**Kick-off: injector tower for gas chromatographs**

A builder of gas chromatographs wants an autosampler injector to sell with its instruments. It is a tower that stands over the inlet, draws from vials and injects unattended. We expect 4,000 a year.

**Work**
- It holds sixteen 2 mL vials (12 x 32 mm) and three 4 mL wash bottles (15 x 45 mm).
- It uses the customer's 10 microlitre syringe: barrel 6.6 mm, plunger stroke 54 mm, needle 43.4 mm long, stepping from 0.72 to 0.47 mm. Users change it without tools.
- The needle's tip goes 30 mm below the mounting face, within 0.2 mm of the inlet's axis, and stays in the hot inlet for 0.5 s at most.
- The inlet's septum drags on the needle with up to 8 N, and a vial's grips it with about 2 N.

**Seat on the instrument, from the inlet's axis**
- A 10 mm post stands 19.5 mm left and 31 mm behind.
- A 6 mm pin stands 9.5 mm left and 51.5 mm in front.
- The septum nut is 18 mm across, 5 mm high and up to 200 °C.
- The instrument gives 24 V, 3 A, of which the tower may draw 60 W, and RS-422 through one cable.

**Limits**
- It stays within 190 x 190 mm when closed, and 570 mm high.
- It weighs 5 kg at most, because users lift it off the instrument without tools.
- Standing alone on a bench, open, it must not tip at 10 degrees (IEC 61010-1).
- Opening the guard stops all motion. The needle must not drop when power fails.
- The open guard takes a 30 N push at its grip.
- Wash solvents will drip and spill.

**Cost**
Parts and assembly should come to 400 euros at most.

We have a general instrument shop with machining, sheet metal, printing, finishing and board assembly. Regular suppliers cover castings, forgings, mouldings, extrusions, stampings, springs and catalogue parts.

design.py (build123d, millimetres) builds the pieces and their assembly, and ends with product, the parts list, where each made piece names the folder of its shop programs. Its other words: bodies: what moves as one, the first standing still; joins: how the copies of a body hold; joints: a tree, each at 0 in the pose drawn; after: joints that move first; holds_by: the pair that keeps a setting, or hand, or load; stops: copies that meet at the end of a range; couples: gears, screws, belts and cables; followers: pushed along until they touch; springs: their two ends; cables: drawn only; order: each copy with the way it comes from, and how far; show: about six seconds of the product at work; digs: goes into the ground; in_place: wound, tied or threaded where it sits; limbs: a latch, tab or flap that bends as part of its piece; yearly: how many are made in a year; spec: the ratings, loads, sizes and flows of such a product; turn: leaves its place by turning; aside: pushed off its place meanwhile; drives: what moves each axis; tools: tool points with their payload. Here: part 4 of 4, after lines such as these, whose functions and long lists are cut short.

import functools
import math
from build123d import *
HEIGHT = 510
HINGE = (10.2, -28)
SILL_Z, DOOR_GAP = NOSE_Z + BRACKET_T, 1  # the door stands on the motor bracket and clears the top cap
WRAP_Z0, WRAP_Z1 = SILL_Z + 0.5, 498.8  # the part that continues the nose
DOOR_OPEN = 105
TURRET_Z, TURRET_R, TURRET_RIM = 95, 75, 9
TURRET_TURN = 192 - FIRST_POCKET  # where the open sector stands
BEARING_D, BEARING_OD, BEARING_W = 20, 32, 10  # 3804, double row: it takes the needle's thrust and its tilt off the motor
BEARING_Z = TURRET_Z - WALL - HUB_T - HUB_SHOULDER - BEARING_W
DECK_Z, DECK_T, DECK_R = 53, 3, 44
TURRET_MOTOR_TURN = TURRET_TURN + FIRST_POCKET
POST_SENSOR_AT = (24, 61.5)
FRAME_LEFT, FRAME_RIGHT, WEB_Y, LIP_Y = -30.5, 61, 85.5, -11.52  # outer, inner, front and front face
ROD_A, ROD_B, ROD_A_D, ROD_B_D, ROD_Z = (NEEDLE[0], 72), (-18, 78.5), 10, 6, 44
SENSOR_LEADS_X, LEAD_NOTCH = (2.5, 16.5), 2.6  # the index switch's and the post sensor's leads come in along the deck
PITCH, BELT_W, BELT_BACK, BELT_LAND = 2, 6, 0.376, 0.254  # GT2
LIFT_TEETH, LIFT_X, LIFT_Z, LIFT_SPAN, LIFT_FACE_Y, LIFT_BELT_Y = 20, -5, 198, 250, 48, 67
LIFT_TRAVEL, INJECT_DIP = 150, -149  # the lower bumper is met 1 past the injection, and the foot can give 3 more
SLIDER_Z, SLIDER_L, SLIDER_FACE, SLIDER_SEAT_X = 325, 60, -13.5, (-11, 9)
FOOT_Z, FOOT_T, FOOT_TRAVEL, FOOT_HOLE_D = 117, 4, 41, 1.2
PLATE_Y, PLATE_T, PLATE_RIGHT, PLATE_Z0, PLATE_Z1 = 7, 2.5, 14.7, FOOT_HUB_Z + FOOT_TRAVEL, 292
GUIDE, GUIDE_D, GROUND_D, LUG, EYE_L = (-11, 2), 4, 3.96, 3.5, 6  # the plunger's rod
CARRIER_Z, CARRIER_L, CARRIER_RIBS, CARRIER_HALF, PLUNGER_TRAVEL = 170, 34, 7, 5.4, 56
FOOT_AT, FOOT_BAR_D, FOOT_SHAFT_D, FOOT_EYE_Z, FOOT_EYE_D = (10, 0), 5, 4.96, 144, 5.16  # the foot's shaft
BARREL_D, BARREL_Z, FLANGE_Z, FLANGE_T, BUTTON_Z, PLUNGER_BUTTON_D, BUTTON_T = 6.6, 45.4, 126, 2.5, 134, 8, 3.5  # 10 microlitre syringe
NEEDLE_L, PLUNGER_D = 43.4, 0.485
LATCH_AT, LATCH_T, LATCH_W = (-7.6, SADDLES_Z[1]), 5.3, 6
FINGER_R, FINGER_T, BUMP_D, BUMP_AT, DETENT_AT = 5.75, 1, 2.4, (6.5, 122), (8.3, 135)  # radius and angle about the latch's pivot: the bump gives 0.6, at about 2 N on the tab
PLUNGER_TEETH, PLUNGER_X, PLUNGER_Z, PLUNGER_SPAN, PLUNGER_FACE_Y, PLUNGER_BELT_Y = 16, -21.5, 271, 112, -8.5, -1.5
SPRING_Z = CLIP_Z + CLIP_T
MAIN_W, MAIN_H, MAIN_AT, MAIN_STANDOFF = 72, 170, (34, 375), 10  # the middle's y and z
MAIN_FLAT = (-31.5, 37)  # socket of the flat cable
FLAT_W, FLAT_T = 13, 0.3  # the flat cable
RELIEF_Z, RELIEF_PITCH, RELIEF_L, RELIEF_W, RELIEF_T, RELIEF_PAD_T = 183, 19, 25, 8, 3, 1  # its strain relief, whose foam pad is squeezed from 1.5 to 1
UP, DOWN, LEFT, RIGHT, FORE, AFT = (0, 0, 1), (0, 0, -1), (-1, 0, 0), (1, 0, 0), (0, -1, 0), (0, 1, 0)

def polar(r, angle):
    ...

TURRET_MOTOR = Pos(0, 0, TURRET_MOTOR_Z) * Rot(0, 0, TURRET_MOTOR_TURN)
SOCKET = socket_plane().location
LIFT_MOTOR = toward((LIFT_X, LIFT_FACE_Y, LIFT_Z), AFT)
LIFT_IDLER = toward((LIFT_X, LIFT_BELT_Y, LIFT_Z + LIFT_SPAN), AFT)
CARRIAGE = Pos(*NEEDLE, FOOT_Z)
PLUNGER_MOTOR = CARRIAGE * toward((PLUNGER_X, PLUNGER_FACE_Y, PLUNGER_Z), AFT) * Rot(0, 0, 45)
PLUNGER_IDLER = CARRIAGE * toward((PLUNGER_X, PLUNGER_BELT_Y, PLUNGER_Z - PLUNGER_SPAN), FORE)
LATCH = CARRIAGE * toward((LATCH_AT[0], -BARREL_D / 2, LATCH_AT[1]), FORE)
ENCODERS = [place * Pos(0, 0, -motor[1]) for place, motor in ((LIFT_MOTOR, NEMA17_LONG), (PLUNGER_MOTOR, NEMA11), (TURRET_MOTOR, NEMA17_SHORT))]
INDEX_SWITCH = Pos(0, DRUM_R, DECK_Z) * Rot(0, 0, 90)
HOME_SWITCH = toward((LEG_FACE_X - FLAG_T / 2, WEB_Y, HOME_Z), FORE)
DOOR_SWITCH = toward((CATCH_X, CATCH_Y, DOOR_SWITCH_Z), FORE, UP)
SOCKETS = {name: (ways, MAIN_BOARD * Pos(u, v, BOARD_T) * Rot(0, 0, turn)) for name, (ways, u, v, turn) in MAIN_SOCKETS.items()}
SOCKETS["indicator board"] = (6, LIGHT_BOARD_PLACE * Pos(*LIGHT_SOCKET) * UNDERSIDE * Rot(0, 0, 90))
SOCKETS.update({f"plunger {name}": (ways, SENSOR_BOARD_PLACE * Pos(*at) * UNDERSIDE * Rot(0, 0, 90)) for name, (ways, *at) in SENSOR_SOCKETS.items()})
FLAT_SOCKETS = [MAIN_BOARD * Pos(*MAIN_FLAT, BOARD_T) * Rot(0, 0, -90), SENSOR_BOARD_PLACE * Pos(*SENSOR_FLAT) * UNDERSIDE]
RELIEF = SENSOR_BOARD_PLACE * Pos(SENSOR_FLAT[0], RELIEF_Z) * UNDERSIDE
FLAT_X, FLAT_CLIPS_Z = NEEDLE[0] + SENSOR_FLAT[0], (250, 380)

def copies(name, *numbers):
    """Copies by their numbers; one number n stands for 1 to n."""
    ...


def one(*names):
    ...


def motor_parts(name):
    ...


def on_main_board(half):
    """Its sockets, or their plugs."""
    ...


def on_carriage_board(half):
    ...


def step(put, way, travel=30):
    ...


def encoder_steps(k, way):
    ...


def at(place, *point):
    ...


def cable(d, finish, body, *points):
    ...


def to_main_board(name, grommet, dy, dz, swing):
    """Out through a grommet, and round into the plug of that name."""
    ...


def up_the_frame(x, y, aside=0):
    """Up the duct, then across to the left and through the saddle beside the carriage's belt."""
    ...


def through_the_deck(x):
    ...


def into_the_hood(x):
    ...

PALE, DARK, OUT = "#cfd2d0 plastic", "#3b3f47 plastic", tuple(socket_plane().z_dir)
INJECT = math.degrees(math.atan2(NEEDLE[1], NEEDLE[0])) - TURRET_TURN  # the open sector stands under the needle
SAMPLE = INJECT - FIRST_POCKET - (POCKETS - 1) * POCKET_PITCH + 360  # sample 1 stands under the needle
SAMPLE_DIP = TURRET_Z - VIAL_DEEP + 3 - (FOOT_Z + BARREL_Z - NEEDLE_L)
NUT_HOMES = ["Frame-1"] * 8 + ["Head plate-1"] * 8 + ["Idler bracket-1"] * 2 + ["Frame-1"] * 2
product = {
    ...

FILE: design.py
    "joins": [
        # Clinch nuts, standoffs and the door's stop clinch themselves into the bare sheet, before its coat; the brass inserts are melted in
        *[[nut, home, "press"] for nut, home in zip(copies("Clinch nut", len(NUT_HOMES)), NUT_HOMES)],
        *[[copy, "Frame-1", "press"] for copy in copies("Standoff", 4)],
        *[[copy, "Frame-1", "snap"] for copy in copies("Grommet", 3)],
        *[[copy, "Frame-1", "glue"] for copy in copies("Cable clip", 2) + ["Wire saddle-1"]], ["Strain relief pad-1", "Strain relief-1", "glue"],
        *[[copy, "Slider-1", "press"] for copy in copies("Guide bush", 2) + ["Steady bush-1"] + copies("Carriage pin", 2)],
        *[[copy, "Guide rod-1", "press"] for copy in copies("Bumper", 2)],
        *[[copy, "Door-1", "glue"] for copy in one("Lower hinge pin", "Upper hinge pin") + copies("Door magnet", 2)],
        *[[copy, "Main board-1", "solder"] for copy in on_main_board("Socket") + ["Flat cable socket-1"]],
        *[[copy, "Carriage board-1", "solder"] for copy in on_carriage_board("Socket") + ["Flat cable socket-2"]],
        ["Socket 6-way-2", "Indicator board-1", "solder"],
        ["Carriage idler nut-1", "Idler bracket-1", "press"], ["Door stop-1", "Motor bracket-1", "press"], ["Hub pin-1", "Hub-1", "press"], ["Hub stub-1", "Hub-1", "press"],
        *[[magnet, f"{name} motor shaft-1", "glue"] for magnet, name in zip(copies("Encoder magnet", 3), ("Carriage", "Plunger", "Turret"))],
        ["Turret bearing inner ring-1", "Hub-1", "press"], ["Turret bearing outer ring-1", "Base-1", "glue"],  # retaining compound
        ["Plunger rod-1", "Carriage-1", "press"], ["Latch insert-1", "Carriage-1", "press"], ["Carrier insert-1", "Plunger carrier-1", "press"],
        ["Foot pin-1", "Foot shaft-1", "press"],
    ],
    "joints": [
        {"name": "turret", "type": "hinge", "on": "frame", "moves": "turret", "at": [0, 0, BEARING_Z + BEARING_W / 2], "axis": UP},
        {"name": "carriage", "type": "slide", "on": "frame", "moves": "carriage", "at": [*ROD_A, SLIDER_Z + SLIDER_L / 2], "axis": UP, "range": [-LIFT_TRAVEL, 0], "after": {"turret": INJECT}},
        {"name": "plunger", "type": "slide", "on": "carriage", "moves": "plunger", "at": at(CARRIAGE, *GUIDE, CARRIER_Z + CARRIER_L / 2), "axis": UP, "range": [0, PLUNGER_TRAVEL]},
        {"name": "foot", "type": "slide", "on": "carriage", "moves": "foot", "at": at(CARRIAGE, *FOOT_AT, (PLATE_Z0 + FOOT_EYE_Z + EYE_L) / 2), "axis": UP, "range": [0, FOOT_TRAVEL]},
        {"name": "latch", "type": "hinge", "on": "carriage", "moves": "latch", "at": at(LATCH), "axis": FORE, "range": [0, 90], "holds_by": one("Latch washer", "Latch")},
        {"name": "door", "type": "hinge", "on": "frame", "moves": "door", "at": [*HINGE, WRAP_Z0], "axis": DOWN, "range": [0, DOOR_OPEN], "holds_by": "hand"},  # shut, its magnet holds it
        {"name": "carriage rotor", "type": "hinge", "on": "frame", "moves": "carriage rotor", "at": at(LIFT_MOTOR), "axis": AFT},
        {"name": "carriage idler", "type": "hinge", "on": "frame", "moves": "carriage idler", "at": at(LIFT_IDLER), "axis": AFT},
        {"name": "plunger rotor", "type": "hinge", "on": "carriage", "moves": "plunger rotor", "at": at(PLUNGER_MOTOR), "axis": AFT},
        {"name": "plunger idler", "type": "hinge", "on": "carriage", "moves": "plunger idler", "at": at(PLUNGER_IDLER), "axis": AFT},
    ],
    "stops": [
        {"joint": "carriage", "at": -LIFT_TRAVEL, "between": ["Guide bush-1", "Bumper-1"]}, {"joint": "carriage", "at": 0, "between": ["Guide bush-2", "Bumper-2"]},
        {"joint": "plunger", "at": 0, "between": one("Plunger carrier", "Carriage")}, {"joint": "plunger", "at": PLUNGER_TRAVEL, "between": one("Plunger carrier", "Carriage")},
        {"joint": "foot", "at": 0, "between": one("Foot pin", "Carriage")}, {"joint": "foot", "at": FOOT_TRAVEL, "between": one("Needle foot", "Carriage")},
        {"joint": "latch", "at": 0, "between": one("Latch", "Carriage")}, {"joint": "latch", "at": 90, "between": one("Latch", "Carriage")},
        {"joint": "door", "at": 0, "between": one("Door magnet", "Head plate")}, {"joint": "door", "at": DOOR_OPEN, "between": one("Door", "Door stop")},
    ],
    "couples": [
        {"follows": "carriage rotor", "drive": "carriage", "ratio": -360 / (LIFT_TEETH * PITCH), "between": one("Carriage pulley", "Belt clamp"), "belt": "Carriage belt-1"},
        {"follows": "carriage idler", "drive": "carriage rotor", "between": one("Carriage idler", "Carriage pulley"), "belt": "Carriage belt-1"},
        {"follows": "plunger rotor", "drive": "plunger", "ratio": -360 / (PLUNGER_TEETH * PITCH), "between": one("Plunger pulley", "Plunger carrier"), "belt": "Plunger belt-1"},
        {"follows": "plunger idler", "drive": "plunger rotor", "between": one("Plunger idler", "Plunger pulley"), "belt": "Plunger belt-1"},
    ],
    "limbs": [{"name": "latch finger", "of": "Latch-1", "box": [[-6, 3.95, -1], [3, 9, LATCH_T + 1]], "at": at(LATCH, *polar(FINGER_R, 58), LATCH_T / 2), "axis": FORE, "range": [0, 8]}],
    "followers": [{"joint": "foot", "between": one("Needle foot", "Base", "Turret"), "toward": -1}, {"joint": "latch finger", "between": ["latch finger", "Carriage-1"], "toward": -1}],
    "springs": [{"copy": "Foot spring-1", "from": ["foot", at(CARRIAGE, *FOOT_AT, SPRING_Z)], "to": ["carriage", at(CARRIAGE, *FOOT_AT, FOOT_EYE_Z)]}],
    # About half of each motor's holding torque is rated; the belts' pitch radii are 6.37 and 5.09.
    # The carriage has no brake, and slides by hand, but slowly while the relay shorts its motor's windings. Without current, its motor's detent (4.4 N) and its bushes (1.6 N) hold its 3.4 N with the latch's 2 N, or the foot's spring.
    # While the needle goes in, its current is set to 21 N at the belt, of which the bushes take their share: a blocked needle stalls the motor, which the encoder sees, before the tower lifts.
    "drives": [
        {"joint": "turret", "by": one("Turret motor stator", "Turret motor shaft"), "rated": 0.13, "peak": 0.2, "speed": 180},
        {"joint": "carriage", "by": one("Carriage motor stator", "Carriage motor shaft"), "rated": 45, "peak": 80, "speed": 1000},
        {"joint": "plunger", "by": one("Plunger motor stator", "Plunger motor shaft"), "rated": 5.8, "peak": 10, "speed": 540},
    ],
    "digs": ["Syringe barrel-1"],  # the needle goes 30 below the face that the tower stands on, 35 into the chromatograph's inlet
    "tools": [{"on": "Syringe barrel-1", "at": at(CARRIAGE, 0, 0, BARREL_Z - NEEDLE_L), "payload_kg": 0.01}, {"on": "Turret-1", "at": [0, 0, TURRET_Z], "payload_kg": 0.1}],
    # 24 V, 3 A from the chromatograph: host cable, D-sub socket, host lead, then fuse, reverse diode, suppressor and bulk capacitor on the main board. RS-422 runs in the same cable.
    # 24 V feeds three TMC2226 drivers: turret (1.3 A) and carriage (1.9 A) by their own leads, plunger (0.7 A) by the flat cable and the carriage board.
    # 5 V, 1 A from the main board's converter: controller, two counters, transceiver, memory, tower light, the three encoders, the index, home and door switches, the post sensor,
    # the indicator board's lights and buttons, and the carriage board's plunger and vial sensors.
    # The carriage's encoder (by its own lead) and the plunger's (by the flat cable) each go to an LS7366R quadrature counter, which the controller reads over SPI; the turret's goes to the controller.
    # Only the door's Hall switch pulls the door's line low; the controller reads that line and can't drive it. With the door open or the switch's lead off, the turret's and the plunger's
    # drivers are dead at once. The carriage is braked to rest in 30 ms; after 50 to 160 ms the line itself shorts its step input, and it stays held at 16 N, which a hand overcomes.
    # If the 24 V fail, the controller sees it ahead of the reverse diode, and brakes the carriage on the bulk capacitor's charge.
    # It then lets go of a relay on the main board, whose resting contacts short both windings of the carriage's motor for as long as the power is off.
    "cables": [
        cable(8, "#d8d8d4 plastic", "frame", (at(SOCKET, 0, 0, 25), OUT), (at(SOCKET, 1, -1, 45), (*polar(1, 217), -0.15)), ((-112, -82, 22), (*polar(1, 215), -0.3)), ((-172, -124, 4), (*polar(1, 214), 0))),
        cable(4, "black plastic", "frame", (at(SOCKET, 0, -1.5, -4.5), (-OUT[0], -OUT[1], -0.8)), ((-15, -10, 29), (1, 0.8, -0.3)), ((2, 14, 28), (0.3, 1, 0)), ((6.3, 58, 29), AFT), through_the_deck(6.3),
              *up_the_frame(6.3, 55.5), *to_main_board("host", 0, -2.5, -1.5, 15)),
        cable(2.5, "black plastic", "frame", (at(TURRET_MOTOR, 0, -21, -28.6), (*polar(1, TURRET_MOTOR_TURN - 90), -0.3)), ((-5, 38, 40), AFT), ((10.3, 68, 39), AFT), through_the_deck(10.3),
              *up_the_frame(10.3, 59.5), *to_main_board("turret motor", 0, -2, 2.5, 15)),
        cable(2, "grey plastic", "frame", (at(ENCODERS[2], 0, -13, -2.5), (*polar(1, TURRET_MOTOR_TURN - 90), 0)), ((-1, 32, 36), (0.4, 1, 0)), ((13.5, 66, 36), AFT), through_the_deck(13.5),
              *up_the_frame(13.5, 63, 3), *to_main_board("turret encoder", 0, 0.5, -4.8, 24)),
        cable(2, "black plastic", "frame", (at(INDEX_SWITCH, 4.5, 3.2, 4), LEFT), ((-11, 58, 54.5), AFT), into_the_hood(SENSOR_LEADS_X[0]), *up_the_frame(SENSOR_LEADS_X[0], 63), *to_main_board("index", 0, 2.5, -1.5, 20)),
        cable(2, "black plastic", "frame", ((POST_SENSOR_AT[0] + 7, POST_SENSOR_AT[1] - 3.5, DECK_Z + 3), FORE), ((23.7, 50.5, 55), LEFT), ((SENSOR_LEADS_X[1], 58, 54.2), AFT),
              into_the_hood(SENSOR_LEADS_X[1]), *up_the_frame(SENSOR_LEADS_X[1], 66), *to_main_board("post", 0, 2, 2, 20)),
        cable(3, "black plastic", "frame", (at(LIFT_MOTOR, 0, -21, -54.6), UP), ((-10, 6, 250), UP), *to_main_board("carriage motor", 1, 1.5, -1.5, 15)),
        cable(2, "grey plastic", "frame", (at(ENCODERS[0], 0, -13, -2.5), UP), ((LIFT_X, -15, 228), UP), ((-13, 2, 254), UP), *to_main_board("encoder", 1, -1.5, 2, 20)),
        cable(2, "black plastic", "frame", (at(HOME_SWITCH, -4.5, 3.2, 4), UP), ((-5, 82, 420), UP), ((-5, 82, 462), UP), ((-8, 56, 476), FORE), *to_main_board("home", 2, 2, 0, 11)),
        cable(2, "black plastic", "frame", (at(DOOR_SWITCH, 0, 4.5, 2), LEFT), ((30, 14, 476), (-1, 0.6, 0)), ((0, 32, 475), LEFT), *to_main_board("door", 2, -2, 0, 11)),
        cable(4, "grey plastic", "frame", (at(SOCKETS["indicator board"][1], 0, 0, 9.8), AFT), ((-59, 20, 334), (-0.3, 0.6, 1)), ((-66, 31, 420), UP),  # a loop long enough to lay the upper cover aside
              ((-66, 17.5, 434), FORE), ((-66, 4, 420), DOWN), ((-66, 4, 362), DOWN), (at(SOCKETS["lights"][1], 0, 0, 9.8), RIGHT)),
        cable(2.5, "black plastic", "carriage", (at(PLUNGER_MOTOR, 0, -14, -27.2), (1, 0, 1)), (at(CARRIAGE, -8, -22, 297), AFT), (at(CARRIAGE, -22, 12, 300), (-0.3, 1, 0)), (at(CARRIAGE, -28, 25, 285), DOWN),
              (at(CARRIAGE, -28, 27, 235), DOWN), (at(CARRIAGE, -35.5, 29.5, 206), DOWN), (at(SOCKETS["plunger motor"][1], 0, 0, 9.8), (0, -1, -0.6))),
        cable(2, "grey plastic", "carriage", (at(ENCODERS[1], 0, -13, -2.5), (1, 0, 1)), (at(CARRIAGE, -5, -28, 299), AFT), (at(CARRIAGE, -18, 12, 302), (-0.3, 1, 0)), (at(CARRIAGE, -24.5, 25, 287), DOWN),
              (at(CARRIAGE, -24.5, 27, 235), DOWN), (at(CARRIAGE, -32.5, 30, 203), DOWN), (at(CARRIAGE, -34, 30, 191), DOWN), (at(SOCKETS["plunger encoder"][1], 0, 0, 9.8), (-0.1, -1, -0.6))),
        # The flat cable has 12 ways, with its contacts on one side (type A) for two bottom-contact sockets, and rolls in one loop between its strain relief and the lower clip.
        # Above the upper clip it is folded once, at 45 degrees, so the main board's way 1 is the carriage board's way 12. The fold is drawn as a curve
        {"d": FLAT_T, "finish": "white plastic", "through": [
            ["carriage", at(FLAT_SOCKETS[1], 0, -1, 1), DOWN], *[["carriage", at(RELIEF, 0, v, FLAT_T / 2), DOWN] for v in (RELIEF_W / 2 + 1, -RELIEF_W / 2 - 4)],
            *[["frame", [FLAT_X, WEB_Y - 1, z], UP] for z in (FLAT_CLIPS_Z[0] - 8, FLAT_CLIPS_Z[1] + 10)],
            ["frame", [15, WEB_Y - 1, MAIN_AT[1] + MAIN_FLAT[1]], LEFT], ["frame", [-20, WEB_Y - 1, MAIN_AT[1] + MAIN_FLAT[1]], LEFT],
            ["frame", [FRAME_LEFT, 77, MAIN_AT[1] + MAIN_FLAT[1]], LEFT], ["frame", at(FLAT_SOCKETS[0], 0, -7, 1), FORE], ["frame", at(FLAT_SOCKETS[0], 0, -1, 1), FORE]]},
    ],
    "order": [
        {"put": ["Base-1"]},
        {"group": "turret drive", "steps": [{"put": motor_parts("Turret")}, *encoder_steps(3, DOWN),
                                            step("Coupling half-1", UP), step("Coupling screw-1", (*polar(1, TURRET_TURN + 90), 0), 10), step("Coupling disc-1", UP)]},
        {"group": "hub", "steps": [
            {"put": ["Hub-1"]}, step(one("Hub pin", "Hub stub"), UP), step("Coupling half-2", DOWN), step("Coupling screw-2", (*polar(1, TURRET_TURN), 0), 25),
            step(one("Turret bearing inner ring", "Turret bearing outer ring"), DOWN)]},
        step("@hub", UP), step("@turret drive", DOWN, 110), step(copies("Turret motor screw", 4), UP),
        step("Host socket-1", OUT), step(copies("Jack post", 2), OUT),
        step(one("Optical switch", "Post sensor"), UP), step("Tray-1", UP, 60), step(copies("Deck screw", 6), UP),
        {"group": "frame", "steps": [
            {"put": ["Frame-1"]}, step(copies("Clinch nut", 4) + ["Clinch nut-20"], AFT, 10), step(copies("Clinch nut", 5, 6, 7, 8), FORE, 10), step(copies("Standoff", 4) + ["Clinch nut-19"], RIGHT, 15),
            step(copies("Grommet", 3), LEFT, 10), step(copies("Cable clip", 2), FORE, 10), step("Wire saddle-1", RIGHT, 10)]},
        step("@frame", UP, 80), step(copies("Frame screw", 2), AFT), step("Frame screw-3", LEFT), step("Frame screw-4", RIGHT),
        step("Cable duct-1", FORE, 15), step(copies("Duct screw", 2), AFT),  # over the five leads from the base
        {"put": ["Turret-1"], "path": [[0, 0, 50], [0, -160, 0]]}, step("Turret cap-1", UP), step(copies("Turret screw", 3), UP, 40),
        {"group": "guide", "steps": [
            {"put": ["Slider-1"]}, step("Guide bush-1", DOWN), step(["Guide bush-2", "Steady bush-1"], UP), step(copies("Carriage pin", 2), FORE), step("Guide rod-1", UP, 360),
            step("Bumper-1", DOWN, 140), step("Collar-1", DOWN, 140), step("Bumper-2", UP, 130), step("Collar-2", UP, 130), step(copies("Collar screw", 2), FORE, 10)]},
        step("@guide", UP, 470), step("Steady rod-1", UP, 470),
        {"group": "carriage drive", "steps": [
            {"put": ["Motor bracket-1"]}, step("Door stop-1", DOWN, 10), step(motor_parts("Carriage"), FORE, 70), step(copies("Carriage motor screw", 4), AFT),
            *encoder_steps(1, FORE), step("Carriage pulley-1", AFT), step("Carriage pulley screw-1", DOWN, 10)]},
        step("@carriage drive", FORE, 120), step(copies("Bracket screw", 2), LEFT),
        {"group": "idler", "steps": [
            {"put": ["Idler bracket-1"]}, step(copies("Clinch nut", 17, 18), FORE, 8), step("Carriage idler nut-1", AFT, 8),
            step(one("Carriage idler", "Carriage idler race"), FORE), step("Carriage idler screw-1", FORE)]},
        step("@idler", FORE, 120), step(copies("Bracket screw", 3, 4), AFT),
        step("Optical switch-2", FORE, 120), step(copies("Switch screw", 2), FORE),
        # The endless belt is looped over both wheels with the idler's bracket slack
        step("Home flag-1", FORE, 120), {"put": ["Carriage belt-1"], "in_place": "wound"}, step("Belt clamp-1", FORE, 120), step(copies("Clamp screw", 2), LEFT, 15),
        {"group": "head", "steps": [
            {"put": ["Head plate-1"]}, step(copies("Clinch nut", 9, 10), RIGHT, 10), step(copies("Clinch nut", 11, 12), LEFT, 10), step(copies("Clinch nut", 13, 14), AFT, 10),
            step(copies("Clinch nut", 15, 16), DOWN, 10), step("Door switch-1", FORE), step(copies("Switch screw", 3, 4), FORE)]},
        step("@head", UP, 60), step(copies("Bracket screw", 5, 6), LEFT), step(copies("Bracket screw", 7, 8), RIGHT), step(one("Guide rod screw", "Steady rod screw"), UP),
        {"group": "syringe carriage", "steps": [
            {"put": ["Carriage-1"]}, step("Latch insert-1", FORE),
            {"group": "carrier", "steps": [{"put": ["Plunger carrier-1"]}, step("Carrier insert-1", FORE)]}, step("@carrier", FORE),
            step("Plunger rod-1", UP, 140),
            {"group": "plunger drive", "steps": [{"put": motor_parts("Plunger")}, *encoder_steps(2, FORE), step("Plunger pulley-1", AFT), step("Plunger pulley screw-1", UP, 10)]},
            step("@plunger drive", FORE), step(copies("Plunger motor screw", 4), AFT),
            step("Plunger idler washer-2", AFT), step("Plunger idler screw-1", AFT), step("Plunger idler washer-1", FORE), step(one("Plunger idler", "Plunger idler race"), FORE), step("Plunger idler nut-1", FORE),
            {"put": ["Plunger belt-1"], "in_place": "wound"},  # endless: it is looped over the pulley as the motor goes on
            step("Foot spring-1", FORE), step("Foot shaft-1", DOWN, 120), step("Foot pin-1", FORE), step("Foot clip-1", FORE),
            # In use the foot stays on: the syringe goes in tilted by 5 degrees, its needle in the foot's funnel, and swings upright
            {**step(one("Syringe barrel", "Syringe plunger"), FORE), "aside": {name: [0, 0, 10] for name in one("Plunger carrier", "Carrier insert")}},
            step("Thumb screw-1", FORE), step("Latch-1", FORE), step("Latch washer-1", FORE), step("Latch screw-1", FORE), step("Needle foot-1", DOWN), step("Foot screw-1", FORE),
            {"group": "carriage board", "steps": [{"put": ["Carriage board-1"]}, step(on_carriage_board("Socket") + ["Flat cable socket-2"], AFT), step(on_carriage_board("Plug"), AFT)]},
            step("@carriage board", AFT), step(copies("Board screw", 3, 4), AFT),
            {"group": "strain relief", "steps": [{"put": ["Strain relief-1"]}, step("Strain relief pad-1", FORE)]}, step("@strain relief", AFT), step(copies("Strain relief screw", 2), AFT)]},
        step("@syringe carriage", FORE, 120), step("Carriage screw-1", FORE),
        {"group": "main board", "steps": [
            {"put": ["Main board-1"]}, step(on_main_board("Socket") + ["Flat cable socket-1"], LEFT)]},
        step("@main board", LEFT), step(copies("Main board screw", 4), LEFT), step(on_main_board("Plug"), LEFT),
        {"put": ["Lower cover-1"], "path": [[-3, -1.2, 0], [-100, 0, 0]]}, step(copies("Cover screw", 2) + ["Nose screw-1"], FORE), step("Leg screw-1", LEFT),
        {"group": "door", "steps": [{"put": ["Door-1"]}, step(copies("Door magnet", 2), AFT), step("Lower hinge pin-1", DOWN), step("Upper hinge pin-1", UP)]},
        {"put": ["@door"], "turn": {"at": [*HINGE, SILL_Z], "axis": DOWN, "angle": 80}, "path": [[0, 0, 5.5], [10, -120, 0]]},
        step("Top cap-1", UP), step(copies("Cover screw", 3, 4), UP),
        {"group": "upper cover", "steps": [
            {"put": ["Upper cover-1"]},
            {"group": "indicator board", "steps": [{"put": ["Indicator board-1"]}, step("Socket 6-way-2", AFT), step("Plug 6-way-2", AFT)]},
            step("@indicator board", AFT, 120), step(copies("Board screw", 2), AFT)]},
        step("@upper cover", FORE, 130), step(copies("Upper cover screw", 2), AFT),
        step("Rear cover-1", AFT, 60), step(copies("Cover screw", 5, 6, 7, 8), AFT),
        step("Host plug-1", OUT, 60), step(copies("Plug screw", 2), OUT),
    ],
    "show": [
        {"move": {"door": 100}, "seconds": 0.8},
        {"move": {"turret": SAMPLE}, "seconds": 0.8},
        {"move": {"carriage": SAMPLE_DIP}, "seconds": 0.6},
        {"move": {"plunger": 50}, "seconds": 0.8},
        {"move": {"carriage": 0}, "seconds": 0.5},
        {"move": {"turret": INJECT}, "seconds": 0.5},
        {"move": {"carriage": INJECT_DIP}, "seconds": 0.5},
        {"move": {"plunger": 0}, "seconds": 0.3},
        {"move": {"carriage": 0}, "seconds": 0.5},
        {"move": {"turret": 0, "door": 0}, "seconds": 0.9},
    ],
    "spec": {"size": [None, None, HEIGHT], "grams": 4300, "volts": 24, "watts": 60,
             "loads": [{"on": "Syringe barrel-1", "newtons": 8, "way": UP, "at": at(CARRIAGE, 0, 0, BARREL_Z)}]},  # the septum's drag on the needle
}
